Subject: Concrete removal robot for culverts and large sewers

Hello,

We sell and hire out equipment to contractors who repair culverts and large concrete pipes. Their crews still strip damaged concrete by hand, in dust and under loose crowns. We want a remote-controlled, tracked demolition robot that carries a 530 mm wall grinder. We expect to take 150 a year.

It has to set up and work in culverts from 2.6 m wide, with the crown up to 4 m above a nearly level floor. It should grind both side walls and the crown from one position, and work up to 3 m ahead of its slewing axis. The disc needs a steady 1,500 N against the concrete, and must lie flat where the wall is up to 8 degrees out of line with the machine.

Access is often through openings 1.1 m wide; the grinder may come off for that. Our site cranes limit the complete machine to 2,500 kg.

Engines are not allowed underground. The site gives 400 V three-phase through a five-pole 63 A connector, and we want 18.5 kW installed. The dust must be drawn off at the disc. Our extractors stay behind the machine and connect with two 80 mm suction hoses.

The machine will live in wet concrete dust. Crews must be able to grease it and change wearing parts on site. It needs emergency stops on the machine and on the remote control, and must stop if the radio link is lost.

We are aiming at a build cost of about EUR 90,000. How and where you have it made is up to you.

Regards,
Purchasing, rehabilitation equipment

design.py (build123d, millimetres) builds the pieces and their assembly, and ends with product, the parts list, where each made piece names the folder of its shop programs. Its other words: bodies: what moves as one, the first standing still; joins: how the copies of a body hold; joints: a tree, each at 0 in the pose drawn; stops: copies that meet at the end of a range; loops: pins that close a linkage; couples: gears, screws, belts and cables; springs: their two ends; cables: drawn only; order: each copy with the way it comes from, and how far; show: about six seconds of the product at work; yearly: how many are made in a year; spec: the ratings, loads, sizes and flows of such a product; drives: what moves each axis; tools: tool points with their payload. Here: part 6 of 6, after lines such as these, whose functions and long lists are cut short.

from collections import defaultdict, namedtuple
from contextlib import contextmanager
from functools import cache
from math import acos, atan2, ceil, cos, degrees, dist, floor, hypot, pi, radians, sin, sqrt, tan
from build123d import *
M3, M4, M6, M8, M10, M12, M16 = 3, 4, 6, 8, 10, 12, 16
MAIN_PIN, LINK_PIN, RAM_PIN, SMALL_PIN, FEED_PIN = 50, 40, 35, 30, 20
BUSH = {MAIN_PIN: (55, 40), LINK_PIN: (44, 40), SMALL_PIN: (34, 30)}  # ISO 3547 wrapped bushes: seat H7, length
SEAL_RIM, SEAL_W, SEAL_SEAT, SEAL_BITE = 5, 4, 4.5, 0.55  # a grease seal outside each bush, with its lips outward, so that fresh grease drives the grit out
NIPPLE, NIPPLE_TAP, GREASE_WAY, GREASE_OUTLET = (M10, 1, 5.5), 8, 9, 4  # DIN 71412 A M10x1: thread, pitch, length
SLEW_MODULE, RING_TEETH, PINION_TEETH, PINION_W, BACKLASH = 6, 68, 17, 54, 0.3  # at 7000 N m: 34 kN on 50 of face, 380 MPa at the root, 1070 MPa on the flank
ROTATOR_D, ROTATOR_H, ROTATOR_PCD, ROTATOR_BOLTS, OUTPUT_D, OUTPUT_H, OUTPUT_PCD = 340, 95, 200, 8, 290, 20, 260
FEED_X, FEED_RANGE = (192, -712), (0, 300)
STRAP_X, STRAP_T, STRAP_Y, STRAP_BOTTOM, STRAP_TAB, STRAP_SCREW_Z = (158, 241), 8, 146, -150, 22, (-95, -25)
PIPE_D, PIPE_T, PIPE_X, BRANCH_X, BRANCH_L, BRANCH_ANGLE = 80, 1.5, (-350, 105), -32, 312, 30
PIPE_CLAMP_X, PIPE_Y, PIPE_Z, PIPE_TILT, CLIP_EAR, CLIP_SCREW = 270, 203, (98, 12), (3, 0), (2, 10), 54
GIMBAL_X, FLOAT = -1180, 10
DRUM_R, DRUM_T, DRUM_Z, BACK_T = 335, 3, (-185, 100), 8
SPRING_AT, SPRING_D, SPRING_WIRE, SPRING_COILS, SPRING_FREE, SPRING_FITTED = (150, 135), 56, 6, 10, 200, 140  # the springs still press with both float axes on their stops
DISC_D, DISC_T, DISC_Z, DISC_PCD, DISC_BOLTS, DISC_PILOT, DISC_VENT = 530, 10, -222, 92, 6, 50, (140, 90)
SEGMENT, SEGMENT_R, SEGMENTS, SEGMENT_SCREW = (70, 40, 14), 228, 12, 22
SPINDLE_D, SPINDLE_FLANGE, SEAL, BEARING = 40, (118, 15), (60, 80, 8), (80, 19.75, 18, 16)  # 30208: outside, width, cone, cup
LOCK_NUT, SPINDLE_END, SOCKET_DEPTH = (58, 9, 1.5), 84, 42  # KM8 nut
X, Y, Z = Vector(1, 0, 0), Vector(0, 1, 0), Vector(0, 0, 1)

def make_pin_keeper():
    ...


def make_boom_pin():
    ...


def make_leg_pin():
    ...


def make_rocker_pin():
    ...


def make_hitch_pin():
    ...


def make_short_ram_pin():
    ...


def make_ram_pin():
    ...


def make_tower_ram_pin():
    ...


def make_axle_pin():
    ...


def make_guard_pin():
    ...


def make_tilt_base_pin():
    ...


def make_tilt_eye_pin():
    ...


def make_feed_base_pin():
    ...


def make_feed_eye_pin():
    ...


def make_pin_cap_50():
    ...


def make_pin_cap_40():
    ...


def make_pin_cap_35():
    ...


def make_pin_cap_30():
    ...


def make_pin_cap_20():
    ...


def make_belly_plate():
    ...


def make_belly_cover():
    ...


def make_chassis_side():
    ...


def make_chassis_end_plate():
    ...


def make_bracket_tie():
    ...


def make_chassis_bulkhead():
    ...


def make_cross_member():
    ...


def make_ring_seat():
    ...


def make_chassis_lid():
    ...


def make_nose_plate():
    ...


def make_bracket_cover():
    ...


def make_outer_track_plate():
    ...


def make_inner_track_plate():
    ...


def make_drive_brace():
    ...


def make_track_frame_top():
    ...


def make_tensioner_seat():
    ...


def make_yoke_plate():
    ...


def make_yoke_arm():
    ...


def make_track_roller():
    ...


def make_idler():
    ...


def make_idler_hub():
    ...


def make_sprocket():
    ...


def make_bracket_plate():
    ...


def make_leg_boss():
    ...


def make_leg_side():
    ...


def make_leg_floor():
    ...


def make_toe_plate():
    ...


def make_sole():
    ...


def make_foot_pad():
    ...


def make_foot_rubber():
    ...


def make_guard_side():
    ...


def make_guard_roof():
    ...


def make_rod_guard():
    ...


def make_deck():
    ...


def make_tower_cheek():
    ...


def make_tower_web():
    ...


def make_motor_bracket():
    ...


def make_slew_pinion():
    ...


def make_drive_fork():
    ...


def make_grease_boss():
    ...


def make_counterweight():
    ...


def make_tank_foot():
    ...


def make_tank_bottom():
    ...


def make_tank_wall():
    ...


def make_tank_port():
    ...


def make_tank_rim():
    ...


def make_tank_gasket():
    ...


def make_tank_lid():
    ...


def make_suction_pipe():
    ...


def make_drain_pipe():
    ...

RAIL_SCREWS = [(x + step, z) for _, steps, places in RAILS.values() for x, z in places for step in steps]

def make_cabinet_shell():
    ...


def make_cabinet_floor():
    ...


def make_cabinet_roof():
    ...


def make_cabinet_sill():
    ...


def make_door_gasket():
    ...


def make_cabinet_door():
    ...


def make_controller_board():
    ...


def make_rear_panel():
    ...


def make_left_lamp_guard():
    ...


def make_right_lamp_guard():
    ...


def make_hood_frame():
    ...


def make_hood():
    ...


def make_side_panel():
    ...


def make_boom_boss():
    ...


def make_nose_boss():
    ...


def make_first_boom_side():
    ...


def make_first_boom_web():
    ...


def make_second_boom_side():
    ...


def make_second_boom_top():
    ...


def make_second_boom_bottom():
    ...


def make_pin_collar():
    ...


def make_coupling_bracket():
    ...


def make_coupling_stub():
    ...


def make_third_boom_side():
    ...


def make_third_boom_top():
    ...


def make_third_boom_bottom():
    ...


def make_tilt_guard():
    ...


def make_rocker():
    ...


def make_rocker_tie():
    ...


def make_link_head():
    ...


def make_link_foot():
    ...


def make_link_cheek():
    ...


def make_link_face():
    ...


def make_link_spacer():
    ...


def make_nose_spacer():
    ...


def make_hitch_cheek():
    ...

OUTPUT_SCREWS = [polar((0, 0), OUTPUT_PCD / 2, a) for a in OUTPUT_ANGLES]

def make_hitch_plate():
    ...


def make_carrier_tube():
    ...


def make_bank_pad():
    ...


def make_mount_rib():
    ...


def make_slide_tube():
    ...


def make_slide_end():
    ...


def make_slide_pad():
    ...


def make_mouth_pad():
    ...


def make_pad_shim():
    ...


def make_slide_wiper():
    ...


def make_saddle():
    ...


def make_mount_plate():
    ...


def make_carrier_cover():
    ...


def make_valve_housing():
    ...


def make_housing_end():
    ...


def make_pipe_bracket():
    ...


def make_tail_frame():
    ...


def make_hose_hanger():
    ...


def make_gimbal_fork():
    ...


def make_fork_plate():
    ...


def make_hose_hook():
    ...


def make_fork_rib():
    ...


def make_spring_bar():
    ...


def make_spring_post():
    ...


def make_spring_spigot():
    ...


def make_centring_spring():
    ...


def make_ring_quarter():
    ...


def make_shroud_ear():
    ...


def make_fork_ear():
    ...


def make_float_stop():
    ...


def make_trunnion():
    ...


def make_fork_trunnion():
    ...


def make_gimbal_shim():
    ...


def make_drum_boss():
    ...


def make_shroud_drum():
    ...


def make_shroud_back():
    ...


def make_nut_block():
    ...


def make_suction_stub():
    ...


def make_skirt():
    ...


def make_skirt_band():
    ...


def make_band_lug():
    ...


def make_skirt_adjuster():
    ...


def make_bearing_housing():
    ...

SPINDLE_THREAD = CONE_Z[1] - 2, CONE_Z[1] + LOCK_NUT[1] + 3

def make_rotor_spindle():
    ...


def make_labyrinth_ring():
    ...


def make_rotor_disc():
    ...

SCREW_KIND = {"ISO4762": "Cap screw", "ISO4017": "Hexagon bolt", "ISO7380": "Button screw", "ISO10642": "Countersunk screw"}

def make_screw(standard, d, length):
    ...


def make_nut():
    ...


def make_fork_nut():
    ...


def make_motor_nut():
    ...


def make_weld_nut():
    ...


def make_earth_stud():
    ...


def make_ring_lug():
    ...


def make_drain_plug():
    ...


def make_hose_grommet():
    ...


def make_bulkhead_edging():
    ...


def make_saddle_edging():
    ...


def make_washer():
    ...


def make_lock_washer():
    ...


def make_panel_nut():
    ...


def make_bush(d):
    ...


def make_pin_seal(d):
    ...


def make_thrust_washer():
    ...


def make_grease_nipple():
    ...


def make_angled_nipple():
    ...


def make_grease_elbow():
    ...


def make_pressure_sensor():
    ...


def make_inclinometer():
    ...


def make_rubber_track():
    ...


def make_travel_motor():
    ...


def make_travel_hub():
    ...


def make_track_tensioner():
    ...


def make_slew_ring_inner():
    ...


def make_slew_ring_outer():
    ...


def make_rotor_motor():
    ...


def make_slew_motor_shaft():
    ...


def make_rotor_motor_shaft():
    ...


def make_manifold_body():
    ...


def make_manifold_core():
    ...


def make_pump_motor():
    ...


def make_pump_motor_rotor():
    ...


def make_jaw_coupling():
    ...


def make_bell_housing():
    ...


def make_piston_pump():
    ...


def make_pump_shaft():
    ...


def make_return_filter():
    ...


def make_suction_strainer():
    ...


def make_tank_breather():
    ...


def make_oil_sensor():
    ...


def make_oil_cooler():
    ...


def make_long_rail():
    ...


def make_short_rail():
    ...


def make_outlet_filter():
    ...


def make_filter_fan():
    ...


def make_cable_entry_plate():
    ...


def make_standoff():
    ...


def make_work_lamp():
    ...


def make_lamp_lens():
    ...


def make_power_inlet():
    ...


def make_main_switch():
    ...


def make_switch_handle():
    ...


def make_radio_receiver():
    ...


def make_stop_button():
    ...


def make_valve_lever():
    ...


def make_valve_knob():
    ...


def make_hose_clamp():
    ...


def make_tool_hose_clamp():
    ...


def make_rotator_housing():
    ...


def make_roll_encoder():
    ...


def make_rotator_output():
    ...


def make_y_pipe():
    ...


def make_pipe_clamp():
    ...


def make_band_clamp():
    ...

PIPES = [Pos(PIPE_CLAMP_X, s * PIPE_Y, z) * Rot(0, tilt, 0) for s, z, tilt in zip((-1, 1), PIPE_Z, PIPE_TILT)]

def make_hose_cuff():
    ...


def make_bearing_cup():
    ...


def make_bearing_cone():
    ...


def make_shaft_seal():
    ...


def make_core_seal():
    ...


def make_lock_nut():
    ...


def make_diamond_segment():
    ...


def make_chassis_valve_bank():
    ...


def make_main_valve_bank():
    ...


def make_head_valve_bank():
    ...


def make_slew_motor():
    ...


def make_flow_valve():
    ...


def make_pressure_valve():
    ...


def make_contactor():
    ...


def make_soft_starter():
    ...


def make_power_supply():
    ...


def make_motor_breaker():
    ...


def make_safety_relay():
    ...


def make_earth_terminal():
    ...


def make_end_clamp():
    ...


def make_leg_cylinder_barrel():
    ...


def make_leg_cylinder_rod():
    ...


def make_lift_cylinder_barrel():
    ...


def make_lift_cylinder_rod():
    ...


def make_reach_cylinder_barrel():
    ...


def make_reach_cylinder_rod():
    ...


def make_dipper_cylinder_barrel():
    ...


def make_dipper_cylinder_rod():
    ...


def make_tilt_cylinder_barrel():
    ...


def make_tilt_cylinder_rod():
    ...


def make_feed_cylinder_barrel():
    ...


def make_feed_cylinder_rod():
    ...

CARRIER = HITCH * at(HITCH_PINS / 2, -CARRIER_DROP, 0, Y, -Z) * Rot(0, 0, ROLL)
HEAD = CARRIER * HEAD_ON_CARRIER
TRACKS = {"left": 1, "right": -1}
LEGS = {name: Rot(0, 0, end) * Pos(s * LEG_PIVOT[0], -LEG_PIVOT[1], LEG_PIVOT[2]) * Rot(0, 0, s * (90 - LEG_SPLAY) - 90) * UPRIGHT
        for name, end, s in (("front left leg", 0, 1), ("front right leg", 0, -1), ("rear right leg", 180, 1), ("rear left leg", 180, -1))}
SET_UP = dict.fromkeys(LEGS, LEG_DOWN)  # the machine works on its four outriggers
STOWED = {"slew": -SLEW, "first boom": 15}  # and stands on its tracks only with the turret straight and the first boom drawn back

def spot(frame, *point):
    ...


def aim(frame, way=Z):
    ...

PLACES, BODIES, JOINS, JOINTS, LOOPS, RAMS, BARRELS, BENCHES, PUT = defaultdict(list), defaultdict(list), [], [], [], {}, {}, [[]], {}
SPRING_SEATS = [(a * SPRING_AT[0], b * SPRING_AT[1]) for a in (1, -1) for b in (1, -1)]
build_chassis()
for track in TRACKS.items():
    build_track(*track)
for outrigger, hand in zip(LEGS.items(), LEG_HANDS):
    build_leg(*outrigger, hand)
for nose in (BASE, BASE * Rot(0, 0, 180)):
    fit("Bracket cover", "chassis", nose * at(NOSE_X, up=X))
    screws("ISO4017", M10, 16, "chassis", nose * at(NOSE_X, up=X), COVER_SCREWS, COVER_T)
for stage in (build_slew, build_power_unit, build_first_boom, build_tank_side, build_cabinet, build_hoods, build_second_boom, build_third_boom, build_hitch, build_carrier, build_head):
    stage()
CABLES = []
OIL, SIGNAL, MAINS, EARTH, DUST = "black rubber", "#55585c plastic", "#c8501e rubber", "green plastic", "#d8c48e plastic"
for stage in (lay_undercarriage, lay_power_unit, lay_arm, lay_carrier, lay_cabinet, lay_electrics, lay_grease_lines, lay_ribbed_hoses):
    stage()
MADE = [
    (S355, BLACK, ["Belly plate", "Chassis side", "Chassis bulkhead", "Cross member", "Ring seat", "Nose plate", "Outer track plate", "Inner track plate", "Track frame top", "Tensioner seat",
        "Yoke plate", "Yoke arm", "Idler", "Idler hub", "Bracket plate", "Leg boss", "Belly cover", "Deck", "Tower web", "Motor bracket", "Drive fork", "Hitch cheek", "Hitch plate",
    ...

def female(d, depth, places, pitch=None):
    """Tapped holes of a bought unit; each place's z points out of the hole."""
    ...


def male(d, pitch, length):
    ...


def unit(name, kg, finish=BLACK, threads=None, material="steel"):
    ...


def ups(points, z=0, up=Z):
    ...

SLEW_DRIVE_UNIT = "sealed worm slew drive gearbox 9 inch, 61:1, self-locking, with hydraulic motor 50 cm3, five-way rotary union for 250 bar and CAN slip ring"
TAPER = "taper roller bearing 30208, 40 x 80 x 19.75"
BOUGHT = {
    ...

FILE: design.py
    "Rotator output": unit(SLEW_DRIVE_UNIT, 18, threads=female(M12, OUTPUT_H - 0.2, ups(OUTPUT_SCREWS, -ROTATOR_H, -Z))),
    "Y pipe": unit("stainless fork pipe 80 mm, 30 degrees", 2.1, "stainless steel", material="stainless steel 304"),
    "Pipe clamp": unit("hinged pipe clamp 80 mm with M10 boss", 0.3, "zinc steel", female(M10, 13, ups([(0, 0)], PIPE_Y - STRAP_Y)) + female(M6, CLIP_EAR[1] - CLIP_EAR[0], ups([(0, -CLIP_SCREW)], CLIP_EAR[1]))),
    "Band clamp": unit("worm-drive hose clip DIN 3017, 70-90 x 12", 0.04, "stainless steel"),
    "Hose cuff": unit("polyurethane end cuff for 80 mm spiral suction hose", 0.04, DUST, material="TPU"),
    "Bearing cup": unit(TAPER, 0.139, "ground steel"), "Bearing cone": unit(TAPER, 0.281, "ground steel"),
    "Shaft seal": unit("rotary shaft seal 60 x 80 x 8, type AS with dust lip, nbr", 0.04, "black rubber", material="rubber NBR"),
    "Core seal": unit("rotary shaft seal 70 x 90 x 10, type AS with dust lip, nbr", 0.05, "black rubber", material="rubber NBR"),
    "Lock nut": unit("self-locking slotted nut M40x1.5", 0.09, "blackened steel", female(SPINDLE_D, LOCK_NUT[1], ups([(0, 0)], LOCK_NUT[1]), LOCK_NUT[2])),
    "Diamond segment": unit("diamond grinding shoe 70 x 40 with two segments", 0.2, "#a8842c paint"),
    **{f"Bush {d}": unit(f"wrapped bronze bush with grease pockets {d} x {BUSH[d][0]} x {BUSH[d][1]}", kg, "bronze", material="phosphor bronze") for d, kg in zip(BUSH, (0.14, 0.09, 0.05))},
    **{f"Pin seal {d}": unit(f"double-lip grease seal {d} x {d + 2 * SEAL_RIM} x {SEAL_W}, nbr", kg, "black rubber", material="rubber NBR") for d, kg in zip(BUSH, (0.006, 0.005, 0.004))},
    "Thrust washer": unit("bronze thrust washer with grease pockets 32 x 54 x 1.5", 0.019, "bronze", material="phosphor bronze"),
    "Grease nipple": unit("straight cone-head grease nipple with M10x1 thread", 0.006, "zinc steel", male(*NIPPLE[:2], -NIPPLE[2])),
    "Angled nipple": unit("90 degree cone-head grease nipple with M10x1 taper thread", 0.014, "zinc steel", male(*NIPPLE[:2], -NIPPLE[2])),
    "Standoff": {"bought": "STANDOFF M3x8"}, "Nut": {"bought": "ISO4032 M8"}, "Fork nut": {"bought": "ISO4032 M10"}, "Motor nut": {"bought": "ISO4032 M16"}, "Washer": {"bought": "ISO7089 M6"},
    **{piece: {"bought": piece.replace(kind, standard)} for piece in PLACES for standard, kind in SCREW_KIND.items() if piece.startswith(kind)},
}


def copies(piece, shape):
    return [place * shape for place in PLACES[piece]]


if __name__ == "__main__":
    assembly = Compound(children=[
        *copies("Belly plate", make_belly_plate()),  # Belly plate
        *copies("Chassis side", make_chassis_side()),  # Chassis side
        *copies("Chassis bulkhead", make_chassis_bulkhead()),  # Chassis bulkhead
        *copies("Cross member", make_cross_member()),  # Cross member
        *copies("Ring seat", make_ring_seat()),  # Ring seat
        *copies("Bracket plate", make_bracket_plate()),  # Bracket plate
        *copies("Leg boss", make_leg_boss()),  # Leg boss
        *copies("Bracket tie", make_bracket_tie()),  # Bracket tie
        *copies("Chassis end plate", make_chassis_end_plate()),  # Chassis end plate
        *copies("Nose plate", make_nose_plate()),  # Nose plate
        *copies("Drive brace", make_drive_brace()),  # Drive brace
        *copies("Inner track plate", make_inner_track_plate()),  # Inner track plate
        *copies("Tensioner seat", make_tensioner_seat()),  # Tensioner seat
        *copies("Track frame top", make_track_frame_top()),  # Track frame top
        *copies("Outer track plate", make_outer_track_plate()),  # Outer track plate
        *copies("Bush 40", make_bush(40)),  # Bush 40
        *copies("Pin seal 40", make_pin_seal(LINK_PIN)),  # Pin seal 40
        *copies("Hose grommet", make_hose_grommet()),  # Hose grommet
        *copies("Bulkhead edging", make_bulkhead_edging()),  # Bulkhead edging
        *copies("Chassis valve bank", make_chassis_valve_bank()),  # Chassis valve bank
        *copies("Cap screw M10x20", make_screw("ISO4762", M10, 20)),  # Cap screw M10x20
        *copies("Chassis lid", make_chassis_lid()),  # Chassis lid
        *copies("Button screw M6x12", make_screw("ISO7380", M6, 12)),  # Button screw M6x12
        *copies("Track tensioner", make_track_tensioner()),  # Track tensioner
        *copies("Yoke plate", make_yoke_plate()),  # Yoke plate
        *copies("Yoke arm", make_yoke_arm()),  # Yoke arm
        *copies("Idler hub", make_idler_hub()),  # Idler hub
        *copies("Idler", make_idler()),  # Idler
        *copies("Bush 30", make_bush(30)),  # Bush 30
        *copies("Pin seal 30", make_pin_seal(SMALL_PIN)),  # Pin seal 30
        *copies("Thrust washer", make_thrust_washer()),  # Thrust washer
        *copies("Pin keeper", make_pin_keeper()),  # Pin keeper
        *copies("Axle pin", make_axle_pin()),  # Axle pin
        *copies("Pin cap 30", make_pin_cap_30()),  # Pin cap 30
        *copies("Hexagon bolt M10x20", make_screw("ISO4017", M10, 20)),  # Hexagon bolt M10x20
        *copies("Grease nipple", make_grease_nipple()),  # Grease nipple
        *copies("Track roller", make_track_roller()),  # Track roller
        *copies("Travel motor", make_travel_motor()),  # Travel motor
        *copies("Travel hub", make_travel_hub()),  # Travel hub
        *copies("Sprocket", make_sprocket()),  # Sprocket
        *copies("Cap screw M10x40", make_screw("ISO4762", M10, 40)),  # Cap screw M10x40
        *copies("Rubber track", make_rubber_track()),  # Rubber track
        *copies("Leg side", make_leg_side()),  # Leg side
        *copies("Leg floor", make_leg_floor()),  # Leg floor
        *copies("Sole", make_sole()),  # Sole
        *copies("Toe plate", make_toe_plate()),  # Toe plate
        *copies("Foot pad", make_foot_pad()),  # Foot pad
        *copies("Foot rubber", make_foot_rubber()),  # Foot rubber
        *copies("Countersunk screw M8x20", make_screw("ISO10642", M8, 20)),  # Countersunk screw M8x20
        *copies("Leg pin", make_leg_pin()),  # Leg pin
        *copies("Pin cap 40", make_pin_cap_40()),  # Pin cap 40
        *copies("Hexagon bolt M12x25", make_screw("ISO4017", M12, 25)),  # Hexagon bolt M12x25
        *copies("Leg cylinder barrel", make_leg_cylinder_barrel()),  # Leg cylinder barrel
        *copies("Leg cylinder rod", make_leg_cylinder_rod()),  # Leg cylinder rod
        *copies("Pressure sensor", make_pressure_sensor()),  # Pressure sensor
        *copies("Rod guard", make_rod_guard()),  # Rod guard
        *copies("Button screw M8x16", make_screw("ISO7380", M8, 16)),  # Button screw M8x16
        *copies("Guard roof", make_guard_roof()),  # Guard roof
        *copies("Guard side", make_guard_side()),  # Guard side
        *copies("Guard pin", make_guard_pin()),  # Guard pin
        *copies("Bracket cover", make_bracket_cover()),  # Bracket cover
        *copies("Hexagon bolt M10x16", make_screw("ISO4017", M10, 16)),  # Hexagon bolt M10x16
        *copies("Manifold body", make_manifold_body()),  # Manifold body
        *copies("Manifold core", make_manifold_core()),  # Manifold core
        *copies("Cap screw M10x25", make_screw("ISO4762", M10, 25)),  # Cap screw M10x25
        *copies("Belly cover", make_belly_cover()),  # Belly cover
        *copies("Slew ring inner", make_slew_ring_inner()),  # Slew ring inner
        *copies("Slew ring outer", make_slew_ring_outer()),  # Slew ring outer
        *copies("Cap screw M12x55", make_screw("ISO4762", M12, 55)),  # Cap screw M12x55
        *copies("Deck", make_deck()),  # Deck
        *copies("Tower cheek", make_tower_cheek()),  # Tower cheek
        *copies("Pin collar", make_pin_collar()),  # Pin collar
        *copies("Tower web", make_tower_web()),  # Tower web
        *copies("Motor bracket", make_motor_bracket()),  # Motor bracket
        *copies("Counterweight", make_counterweight()),  # Counterweight
        *copies("Hexagon bolt M16x120", make_screw("ISO4017", M16, 120)),  # Hexagon bolt M16x120
        *copies("Hexagon bolt M16x20", make_screw("ISO4017", M16, 20)),  # Hexagon bolt M16x20
        *copies("Slew motor", make_slew_motor()),  # Slew motor
        *copies("Slew motor shaft", make_slew_motor_shaft()),  # Slew motor shaft
        *copies("Cap screw M12x40", make_screw("ISO4762", M12, 40)),  # Cap screw M12x40
        *copies("Slew pinion", make_slew_pinion()),  # Slew pinion
        *copies("Core seal", make_core_seal()),  # Core seal
        *copies("Grease elbow", make_grease_elbow()),  # Grease elbow
        *copies("Drive fork", make_drive_fork()),  # Drive fork
        *copies("Pump motor", make_pump_motor()),  # Pump motor
        *copies("Pump motor rotor", make_pump_motor_rotor()),  # Pump motor rotor
        *copies("Jaw coupling", make_jaw_coupling()),  # Jaw coupling
        *copies("Bell housing", make_bell_housing()),  # Bell housing
        *copies("Cap screw M16x70", make_screw("ISO4762", M16, 70)),  # Cap screw M16x70
        *copies("Motor nut", make_motor_nut()),  # Motor nut
        *copies("Piston pump", make_piston_pump()),  # Piston pump
        *copies("Pump shaft", make_pump_shaft()),  # Pump shaft
        *copies("Cap screw M12x35", make_screw("ISO4762", M12, 35)),  # Cap screw M12x35
        *copies("Lift cylinder barrel", make_lift_cylinder_barrel()),  # Lift cylinder barrel
        *copies("Lift cylinder rod", make_lift_cylinder_rod()),  # Lift cylinder rod
        *copies("Tower ram pin", make_tower_ram_pin()),  # Tower ram pin
        *copies("Pin cap 35", make_pin_cap_35()),  # Pin cap 35
        *copies("First boom side", make_first_boom_side()),  # First boom side
        *copies("Boom boss", make_boom_boss()),  # Boom boss
        *copies("First boom web", make_first_boom_web()),  # First boom web
        *copies("Bush 50", make_bush(50)),  # Bush 50
        *copies("Pin seal 50", make_pin_seal(MAIN_PIN)),  # Pin seal 50
        *copies("Hose clamp", make_hose_clamp()),  # Hose clamp
        *copies("Cap screw M8x25", make_screw("ISO4762", M8, 25)),  # Cap screw M8x25
        *copies("Tool hose clamp", make_tool_hose_clamp()),  # Tool hose clamp
        *copies("Inclinometer", make_inclinometer()),  # Inclinometer
        *copies("Boom pin", make_boom_pin()),  # Boom pin
        *copies("Pin cap 50", make_pin_cap_50()),  # Pin cap 50
        *copies("Short ram pin", make_short_ram_pin()),  # Short ram pin
        *copies("Tank bottom", make_tank_bottom()),  # Tank bottom
        *copies("Tank foot", make_tank_foot()),  # Tank foot
        *copies("Tank wall", make_tank_wall()),  # Tank wall
        *copies("Tank rim", make_tank_rim()),  # Tank rim
        *copies("Tank port", make_tank_port()),  # Tank port
        *copies("Tank gasket", make_tank_gasket()),  # Tank gasket
        *copies("Tank lid", make_tank_lid()),  # Tank lid
        *copies("Suction pipe", make_suction_pipe()),  # Suction pipe
        *copies("Drain pipe", make_drain_pipe()),  # Drain pipe
        *copies("Suction strainer", make_suction_strainer()),  # Suction strainer
        *copies("Button screw M6x20", make_screw("ISO7380", M6, 20)),  # Button screw M6x20
        *copies("Drain plug", make_drain_plug()),  # Drain plug
        *copies("Return filter", make_return_filter()),  # Return filter
        *copies("Button screw M8x20", make_screw("ISO7380", M8, 20)),  # Button screw M8x20
        *copies("Tank breather", make_tank_breather()),  # Tank breather
        *copies("Oil sensor", make_oil_sensor()),  # Oil sensor
        *copies("Main valve bank", make_main_valve_bank()),  # Main valve bank
        *copies("Cabinet shell", make_cabinet_shell()),  # Cabinet shell
        *copies("Cabinet floor", make_cabinet_floor()),  # Cabinet floor
        *copies("Cabinet roof", make_cabinet_roof()),  # Cabinet roof
        *copies("Weld nut", make_weld_nut()),  # Weld nut
        *copies("Cabinet sill", make_cabinet_sill()),  # Cabinet sill
        *copies("Standoff", make_standoff()),  # Standoff
        *copies("Controller board", make_controller_board()),  # Controller board
        *copies("Button screw M3x6", make_screw("ISO7380", M3, 6)),  # Button screw M3x6
        *copies("Long rail", make_long_rail()),  # Long rail
        *copies("Short rail", make_short_rail()),  # Short rail
        *copies("Motor breaker", make_motor_breaker()),  # Motor breaker
        *copies("Contactor", make_contactor()),  # Contactor
        *copies("Soft starter", make_soft_starter()),  # Soft starter
        *copies("Power supply", make_power_supply()),  # Power supply
        *copies("Safety relay", make_safety_relay()),  # Safety relay
        *copies("Earth terminal", make_earth_terminal()),  # Earth terminal
        *copies("End clamp", make_end_clamp()),  # End clamp
        *copies("Cable entry plate", make_cable_entry_plate()),  # Cable entry plate
        *copies("Earth stud", make_earth_stud()),  # Earth stud
        *copies("Ring lug", make_ring_lug()),  # Ring lug
        *copies("Lock washer", make_lock_washer()),  # Lock washer
        *copies("Nut", make_nut()),  # Nut
        *copies("Cabinet door", make_cabinet_door()),  # Cabinet door
        *copies("Door gasket", make_door_gasket()),  # Door gasket
        *copies("Filter fan", make_filter_fan()),  # Filter fan
        *copies("Outlet filter", make_outlet_filter()),  # Outlet filter
        *copies("Hood frame", make_hood_frame()),  # Hood frame
        *copies("Rear panel", make_rear_panel()),  # Rear panel
        *copies("Left lamp guard", make_left_lamp_guard()),  # Left lamp guard
        *copies("Right lamp guard", make_right_lamp_guard()),  # Right lamp guard
        *copies("Grease boss", make_grease_boss()),  # Grease boss
        *copies("Oil cooler", make_oil_cooler()),  # Oil cooler
        *copies("Work lamp", make_work_lamp()),  # Work lamp
        *copies("Lamp lens", make_lamp_lens()),  # Lamp lens
        *copies("Power inlet", make_power_inlet()),  # Power inlet
        *copies("Main switch", make_main_switch()),  # Main switch
        *copies("Radio receiver", make_radio_receiver()),  # Radio receiver
        *copies("Switch handle", make_switch_handle()),  # Switch handle
        *copies("Stop button", make_stop_button()),  # Stop button
        *copies("Panel nut", make_panel_nut()),  # Panel nut
        *copies("Side panel", make_side_panel()),  # Side panel
        *copies("Button screw M6x16", make_screw("ISO7380", M6, 16)),  # Button screw M6x16
        *copies("Hood", make_hood()),  # Hood
        *copies("Washer", make_washer()),  # Washer
        *copies("Second boom side", make_second_boom_side()),  # Second boom side
        *copies("Second boom top", make_second_boom_top()),  # Second boom top
        *copies("Second boom bottom", make_second_boom_bottom()),  # Second boom bottom
        *copies("Coupling bracket", make_coupling_bracket()),  # Coupling bracket
        *copies("Coupling stub", make_coupling_stub()),  # Coupling stub
        *copies("Reach cylinder barrel", make_reach_cylinder_barrel()),  # Reach cylinder barrel
        *copies("Reach cylinder rod", make_reach_cylinder_rod()),  # Reach cylinder rod
        *copies("Ram pin", make_ram_pin()),  # Ram pin
        *copies("Third boom side", make_third_boom_side()),  # Third boom side
        *copies("Nose boss", make_nose_boss()),  # Nose boss
        *copies("Third boom top", make_third_boom_top()),  # Third boom top
        *copies("Third boom bottom", make_third_boom_bottom()),  # Third boom bottom
        *copies("Dipper cylinder barrel", make_dipper_cylinder_barrel()),  # Dipper cylinder barrel
        *copies("Dipper cylinder rod", make_dipper_cylinder_rod()),  # Dipper cylinder rod
        *copies("Rocker tie", make_rocker_tie()),  # Rocker tie
        *copies("Rocker", make_rocker()),  # Rocker
        *copies("Rocker pin", make_rocker_pin()),  # Rocker pin
        *copies("Tilt cylinder barrel", make_tilt_cylinder_barrel()),  # Tilt cylinder barrel
        *copies("Tilt cylinder rod", make_tilt_cylinder_rod()),  # Tilt cylinder rod
        *copies("Tilt guard", make_tilt_guard()),  # Tilt guard
        *copies("Tilt base pin", make_tilt_base_pin()),  # Tilt base pin
        *copies("Tilt eye pin", make_tilt_eye_pin()),  # Tilt eye pin
        *copies("Link head", make_link_head()),  # Link head
        *copies("Link cheek", make_link_cheek()),  # Link cheek
        *copies("Link foot", make_link_foot()),  # Link foot
        *copies("Link face", make_link_face()),  # Link face
        *copies("Hitch plate", make_hitch_plate()),  # Hitch plate
        *copies("Hitch cheek", make_hitch_cheek()),  # Hitch cheek
        *copies("Nose spacer", make_nose_spacer()),  # Nose spacer
        *copies("Link spacer", make_link_spacer()),  # Link spacer
        *copies("Rotator housing", make_rotator_housing()),  # Rotator housing
        *copies("Rotator output", make_rotator_output()),  # Rotator output
        *copies("Roll encoder", make_roll_encoder()),  # Roll encoder
        *copies("Hitch pin", make_hitch_pin()),  # Hitch pin
        *copies("Carrier tube", make_carrier_tube()),  # Carrier tube
        *copies("Saddle", make_saddle()),  # Saddle
        *copies("Tail frame", make_tail_frame()),  # Tail frame
        *copies("Mount rib", make_mount_rib()),  # Mount rib
        *copies("Mount plate", make_mount_plate()),  # Mount plate
        *copies("Bank pad", make_bank_pad()),  # Bank pad
        *copies("Hose hanger", make_hose_hanger()),  # Hose hanger
        *copies("Saddle edging", make_saddle_edging()),  # Saddle edging
        *copies("Pad shim", make_pad_shim()),  # Pad shim
        *copies("Mouth pad", make_mouth_pad()),  # Mouth pad
        *copies("Angled nipple", make_angled_nipple()),  # Angled nipple
        *copies("Slide pad", make_slide_pad()),  # Slide pad
        *copies("Slide tube", make_slide_tube()),  # Slide tube
        *copies("Slide end", make_slide_end()),  # Slide end
        *copies("Slide wiper", make_slide_wiper()),  # Slide wiper
        *copies("Feed cylinder barrel", make_feed_cylinder_barrel()),  # Feed cylinder barrel
        *copies("Feed cylinder rod", make_feed_cylinder_rod()),  # Feed cylinder rod
        *copies("Feed base pin", make_feed_base_pin()),  # Feed base pin
        *copies("Pin cap 20", make_pin_cap_20()),  # Pin cap 20
        *copies("Hexagon bolt M8x20", make_screw("ISO4017", M8, 20)),  # Hexagon bolt M8x20
        *copies("Feed eye pin", make_feed_eye_pin()),  # Feed eye pin
        *copies("Head valve bank", make_head_valve_bank()),  # Head valve bank
        *copies("Valve housing", make_valve_housing()),  # Valve housing
        *copies("Housing end", make_housing_end()),  # Housing end
        *copies("Flow valve", make_flow_valve()),  # Flow valve
        *copies("Valve lever", make_valve_lever()),  # Valve lever
        *copies("Pressure valve", make_pressure_valve()),  # Pressure valve
        *copies("Valve knob", make_valve_knob()),  # Valve knob
        *copies("Cap screw M12x30", make_screw("ISO4762", M12, 30)),  # Cap screw M12x30
        *copies("Carrier cover", make_carrier_cover()),  # Carrier cover
        *copies("Pipe bracket", make_pipe_bracket()),  # Pipe bracket
        *copies("Pipe clamp", make_pipe_clamp()),  # Pipe clamp
        *copies("Y pipe", make_y_pipe()),  # Y pipe
        *copies("Cap screw M6x20", make_screw("ISO4762", M6, 20)),  # Cap screw M6x20
        *copies("Gimbal fork", make_gimbal_fork()),  # Gimbal fork
        *copies("Fork plate", make_fork_plate()),  # Fork plate
        *copies("Fork rib", make_fork_rib()),  # Fork rib
        *copies("Spring bar", make_spring_bar()),  # Spring bar
        *copies("Spring post", make_spring_post()),  # Spring post
        *copies("Hexagon bolt M8x25", make_screw("ISO4017", M8, 25)),  # Hexagon bolt M8x25
        *copies("Hose hook", make_hose_hook()),  # Hose hook
        *copies("Hexagon bolt M8x16", make_screw("ISO4017", M8, 16)),  # Hexagon bolt M8x16
        *copies("Fork nut", make_fork_nut()),  # Fork nut
        *copies("Centring spring", make_centring_spring()),  # Centring spring
        *copies("Ring quarter", make_ring_quarter()),  # Ring quarter
        *copies("Fork ear", make_fork_ear()),  # Fork ear
        *copies("Float stop", make_float_stop()),  # Float stop
        *copies("Shroud ear", make_shroud_ear()),  # Shroud ear
        *copies("Gimbal shim", make_gimbal_shim()),  # Gimbal shim
        *copies("Fork trunnion", make_fork_trunnion()),  # Fork trunnion
        *copies("Countersunk screw M8x40", make_screw("ISO10642", M8, 40)),  # Countersunk screw M8x40
        *copies("Shroud drum", make_shroud_drum()),  # Shroud drum
        *copies("Nut block", make_nut_block()),  # Nut block
        *copies("Shroud back", make_shroud_back()),  # Shroud back
        *copies("Suction stub", make_suction_stub()),  # Suction stub
        *copies("Drum boss", make_drum_boss()),  # Drum boss
        *copies("Spring spigot", make_spring_spigot()),  # Spring spigot
        *copies("Button screw M4x12", make_screw("ISO7380", M4, 12)),  # Button screw M4x12
        *copies("Bearing housing", make_bearing_housing()),  # Bearing housing
        *copies("Bearing cup", make_bearing_cup()),  # Bearing cup
        *copies("Bearing cone", make_bearing_cone()),  # Bearing cone
        *copies("Shaft seal", make_shaft_seal()),  # Shaft seal
        *copies("Labyrinth ring", make_labyrinth_ring()),  # Labyrinth ring
        *copies("Rotor spindle", make_rotor_spindle()),  # Rotor spindle
        *copies("Lock nut", make_lock_nut()),  # Lock nut
        *copies("Countersunk screw M6x16", make_screw("ISO10642", M6, 16)),  # Countersunk screw M6x16
        *copies("Rotor motor", make_rotor_motor()),  # Rotor motor
        *copies("Rotor motor shaft", make_rotor_motor_shaft()),  # Rotor motor shaft
        *copies("Rotor disc", make_rotor_disc()),  # Rotor disc
        *copies("Hexagon bolt M10x25", make_screw("ISO4017", M10, 25)),  # Hexagon bolt M10x25
        *copies("Diamond segment", make_diamond_segment()),  # Diamond segment
        *copies("Countersunk screw M8x16", make_screw("ISO10642", M8, 16)),  # Countersunk screw M8x16
        *copies("Trunnion", make_trunnion()),  # Trunnion
        *copies("Skirt", make_skirt()),  # Skirt

        *copies("Skirt band", make_skirt_band()),  # Skirt band
        *copies("Band lug", make_band_lug()),  # Band lug
        *copies("Hexagon bolt M8x30", make_screw("ISO4017", M8, 30)),  # Hexagon bolt M8x30
        *copies("Skirt adjuster", make_skirt_adjuster()),  # Skirt adjuster
        *copies("Hexagon bolt M8x80", make_screw("ISO4017", M8, 80)),  # Hexagon bolt M8x80
        *copies("Hose cuff", make_hose_cuff()),  # Hose cuff
        *copies("Band clamp", make_band_clamp()),  # Band clamp
    ])

product = {
    "name": "Tracked demolition robot with a wall grinder",
    "yearly": 150,
    "pieces": {**{piece: {"folder": piece.lower().replace(" ", "_"), "material": material, "finish": finish} for material, finish, pieces in MADE for piece in pieces}, **BOUGHT,
               "Rotor spindle": {"folder": "rotor_spindle", "material": "alloy steel 42CrMo4", "finish": "steel",
                                 "threads": [{"male": True, "d": SPINDLE_D, "pitch": LOCK_NUT[2], "from": [0, 0, SPINDLE_THREAD[1]], "to": [0, 0, SPINDLE_THREAD[0]]}]}},
    "bodies": dict(BODIES),
    "joins": JOINS,  # MAG fillets, but weld nuts and earth studs are resistance- and stud-welded; every screw is set with thread locker
    "joints": JOINTS,
    "loops": LOOPS,
    "couples": [{"follows": "slew pinion", "drive": "slew", "ratio": -RING_TEETH / PINION_TEETH, "between": ["Slew pinion-1", "Slew ring inner-1"]},
                *[{"follows": f"{side} idler", "drive": f"{side} track", "between": [f"Idler-{k}", f"Sprocket-{k}"], "belt": f"Rubber track-{k}"} for k, side in enumerate(TRACKS, 1)]],
    "stops": [*[{"joint": "head feed", "at": end, "between": ["Feed cylinder rod-1", "Feed cylinder barrel-1"]} for end in FEED_RANGE],
              *[{"joint": "head pitch", "at": end, "between": [f"Ring quarter-{k}", "Shroud drum-1"]} for k, end in ((1, -FLOAT), (3, FLOAT))],
              *[{"joint": "head yaw", "at": end, "between": [f"Float stop-{k}", "Gimbal fork-1"]} for k, end in ((1, -FLOAT), (2, FLOAT))]],
    "springs": [{"copy": f"Centring spring-{k}", "from": ["shroud", spot(HEAD, *p, DRUM_Z[1])], "to": ["slide", spot(HEAD, *p, DRUM_Z[1] + SPRING_FITTED)]} for k, p in enumerate(SPRING_SEATS, 1)],
    # A cylinder's "rated" is what it lifts with at 180 bar where its lever is short and the load great, and its "peak" the same at its longest lever.
    "drives": [
        *[{"joint": f"{side} track", "by": [f"Travel motor-{k}", f"Travel hub-{k}"], "rated": 900, "peak": 1000, "speed": 335, "brake": True} for k, side in enumerate(TRACKS, 1)],
        *[{"joint": name, "by": RAMS[name], "rated": 6700, "peak": 21400, "speed": 20, "brake": True} for name in LEGS],
        {"joint": "pump drive", "by": ["Pump motor-1", "Pump motor rotor-1"], "rated": 120, "peak": 300, "speed": 8760},
        {"joint": "slew", "by": ["Slew motor-1", "Slew motor shaft-1"], "rated": 7000, "peak": 8000, "speed": 36, "brake": True},  # 125 cm3 at 175 and 200 bar, through 6.2 x 4; grinding at full reach asks 5800
        {"joint": "first boom", "by": RAMS["lift"], "rated": 12500, "peak": 16800, "speed": 20, "brake": True},
        {"joint": "second boom", "by": RAMS["reach"], "rated": 15800, "peak": 28000, "speed": 20, "brake": True, "with": "first boom"},  # its cylinder stands on the turret, and spans both joints
        {"joint": "third boom", "by": RAMS["dipper"], "rated": 10400, "peak": 21000, "speed": 28, "brake": True},
        {"joint": "tool tilt", "by": RAMS["tilt"], "rated": 5400, "peak": 8700, "speed": 40, "brake": True},
        {"joint": "carrier roll", "by": ["Rotator housing-1", "Rotator output-1"], "rated": 2500, "peak": 3000, "speed": 10, "brake": True},
        {"joint": "head feed", "by": ["Feed cylinder barrel-1", "Feed cylinder rod-1"], "rated": 4400, "peak": 5300, "speed": 50, "brake": True},  # the cylinder's push at 35 bar and pull at 70; the feed limit below presses the disc on with 1500 N at most
        {"joint": "rotor", "by": ["Rotor motor-1", "Rotor motor shaft-1"], "rated": 200, "peak": 240, "speed": 3600}],  # 180 and 217 bar across the motor, and 30 bar lost on the way
    "tools": [{"on": "Rotor disc-1", "at": spot(HEAD, 0, 0, DISC_Z - SEGMENT[2]), "payload_kg": 20}],  # the arm's load is the grinder and its rotator, 285 kg as drawn; this is what hoses and dust add
    # Supply rails
    #   400 V, three phases, 36 A: site cable > Power inlet (63 A) > Main switch > 4 x 10 mm2 > Motor breaker > two Contactors in series > Soft starter > 4 x 10 mm2 > Pump motor.
    #   The site's board has the 63 A fuses and the RCD; the inlet's neutral is not used.
    #   Earth: the fourth core of each cable ends on an Earth terminal; from these to the Power supply and the cabinet's stud, and from stud to stud to the door, the deck and the hood frame.
    #   The motor's cable carries a pair from its thermistors to the soft starter.
    #   24 V, 11.7 A: Power supply (15 A) > J12 of the Controller board, which fuses each branch.
    #   Stop: two channels from the Safety relay, through both Stop buttons and the Radio receiver's two stop contacts, in a cable of their own.
    #   The relay's four contacts cut: first Contactor, dump valve and run input (1.1 A); second Contactor (0.3 A); Main valve bank (2.5 A); the other two banks (2.1 A).
    #   It closes again only if both channels agree and both Contactors' mirror contacts have closed.
    #   5 V, 60 mA: U1 on the board, for the processor and the CAN transceiver.
    #   Oil, up to 65 l/min within the motor's 18.5 kW: Suction strainer > Piston pump > Main valve bank > Oil cooler > Return filter.
    #   The sections are limited to 180 bar, but the slew to 200 and the tool to 250.
    # Limits that the controller keeps
    #   An outrigger bears load while its Pressure sensor, on the piston side of the load-holding valve, reads over 10 bar.
    #   The legs rise only in STOWED, with the turret within 2 degrees of straight. There the centre of mass stays 40 behind the idlers, however the other joints stand.
    #   Until all four legs bear load, feed and rotor are off, and slew and first boom move only toward STOWED; so the tail, which would meet the folded legs at 8 degrees, stays clear.
    #   Slewed over 60 degrees off the tracks' line, the first boom stops at -35. Lifting a foot then takes 1900 N at the disc, or more, in every pose.
    #   The reach cylinder spans two joints, so its stroke does not end the second boom's range: the first two booms' Inclinometers give the angle between them,
    #   and the lift and reach sections slow down and stop at the ends of BOOM_2_RANGE, or when either sensor is silent.
    #   Feed limit: the Head valve bank gives the piston 12 bar (1500 N), plus the share of the head's weight that the carrier's Inclinometer shows; the knob can only lower that.
    #   The greased pads (friction 0.08) add or take 270 N drawn in and 530 N fed out: 7850 N m at the slew at the very most, under its 8000.
    #   The Roll encoder stops the carrier half a turn each way, which is what the dust hoses allow.
    # Loads and inputs, each on a cable of its own from the board's plug
    #   J1, J2 Work lamps, 0.8 A each, switched by Q1         J3 Main valve bank, 2.5 A, CAN; its dump valve by Q5
    #   J4 slip ring > Chassis valve bank > four Pressure sensors, 1.3 A, CAN
    #   J5 first boom's Inclinometer > second boom's Inclinometer > third boom's Inclinometer > Roll encoder and rotator's slip ring > Head valve bank > carrier's Inclinometer, 1 A, CAN
    #   J6 slew encoder, CAN        J7 Radio receiver, CAN        J8 Safety relay > Filter fan        J9 cooler fan, 3.3 A, by Q2
    #   J10 Oil sensor        J11 filter switch        J13 Soft starter's run input, by Q3        J14 first Contactor's coil, by Q4
    #   Each CAN plug, J3 to J7, has a TVS array beside it: D8 to D12
    # Oil drives, each on two hoses from a valve section; brakes and load-holding valves open by that pressure
    #   Main valve bank: Slew motor, Lift cylinder, undercarriage (through the slew's union), tool (through the rotator's union), Tilt, Dipper and Reach cylinders
    #   Chassis valve bank: two Travel motors, four Leg cylinders        Head valve bank: Feed cylinder, rotator (by drilled ways from its union), Rotor motor
    #   Feed: Flow valve > Pressure valve > piston side, with no check valve between, so that the head gives way to the wall at the set force
    #   The pump's case drain runs in 12 bore to the Drain pipe, and ends under the oil
    #   All hoses are drawn without their fittings
    # Dust: shroud > four suction hoses > two Y pipes > two dust hoses > the stubs on the second boom, where the site's extractor is coupled
    "cables": CABLES,
    "order": BENCHES[0],
    "show": [{"move": {"pump drive": 360, **SET_UP}, "seconds": 0.4},
             {"move": {"head feed": 160, "rotor": -360, "slew": -3, "carrier roll": 3}, "seconds": 0.75},
             {"move": {"first boom": -6, "second boom": 22, "third boom": -8, "tool tilt": -8, "rotor": -1080, "head pitch": 3, "slew": -3}, "seconds": 1},
             {"move": {"first boom": 10, "second boom": -10, "third boom": -34, "tool tilt": 34, "rotor": -1800, "head pitch": -3, "head yaw": 3, "slew": -3}, "seconds": 1.25},
             {"move": {**dict.fromkeys(("tool tilt", "head feed", "head pitch", "head yaw"), 0), **STOWED, "third boom": -15, "carrier roll": -20, "rotor": -2160}, "seconds": 0.8},
             {"move": {"pump drive": 540, **dict.fromkeys(LEGS, 25)}, "seconds": 0.4},
             {"move": {"pump drive": 720, "left track": 60, "right track": 60}, "seconds": 0.4}],
    "spec": {"grams": 1900000,  # an estimate: the base machine's 1600 kg, 250 kg of grinder and 50 kg of rotator and adapter
             "volts": 400, "watts": 18500,
             "loads": [{"on": "Rotor disc-1", "newtons": 1500, "way": aim(HEAD), "at": spot(HEAD, 0, 0, DISC_Z)}],
             "flows": [{"of": "air", "bar": 0.2, "in": spot(CARRIER * PIPES[0], PIPE_X[0] + 10, 0), "out": spot(CARRIER * PIPES[0], PIPE_X[1] - 10, 0), "bore": 70}]},
}
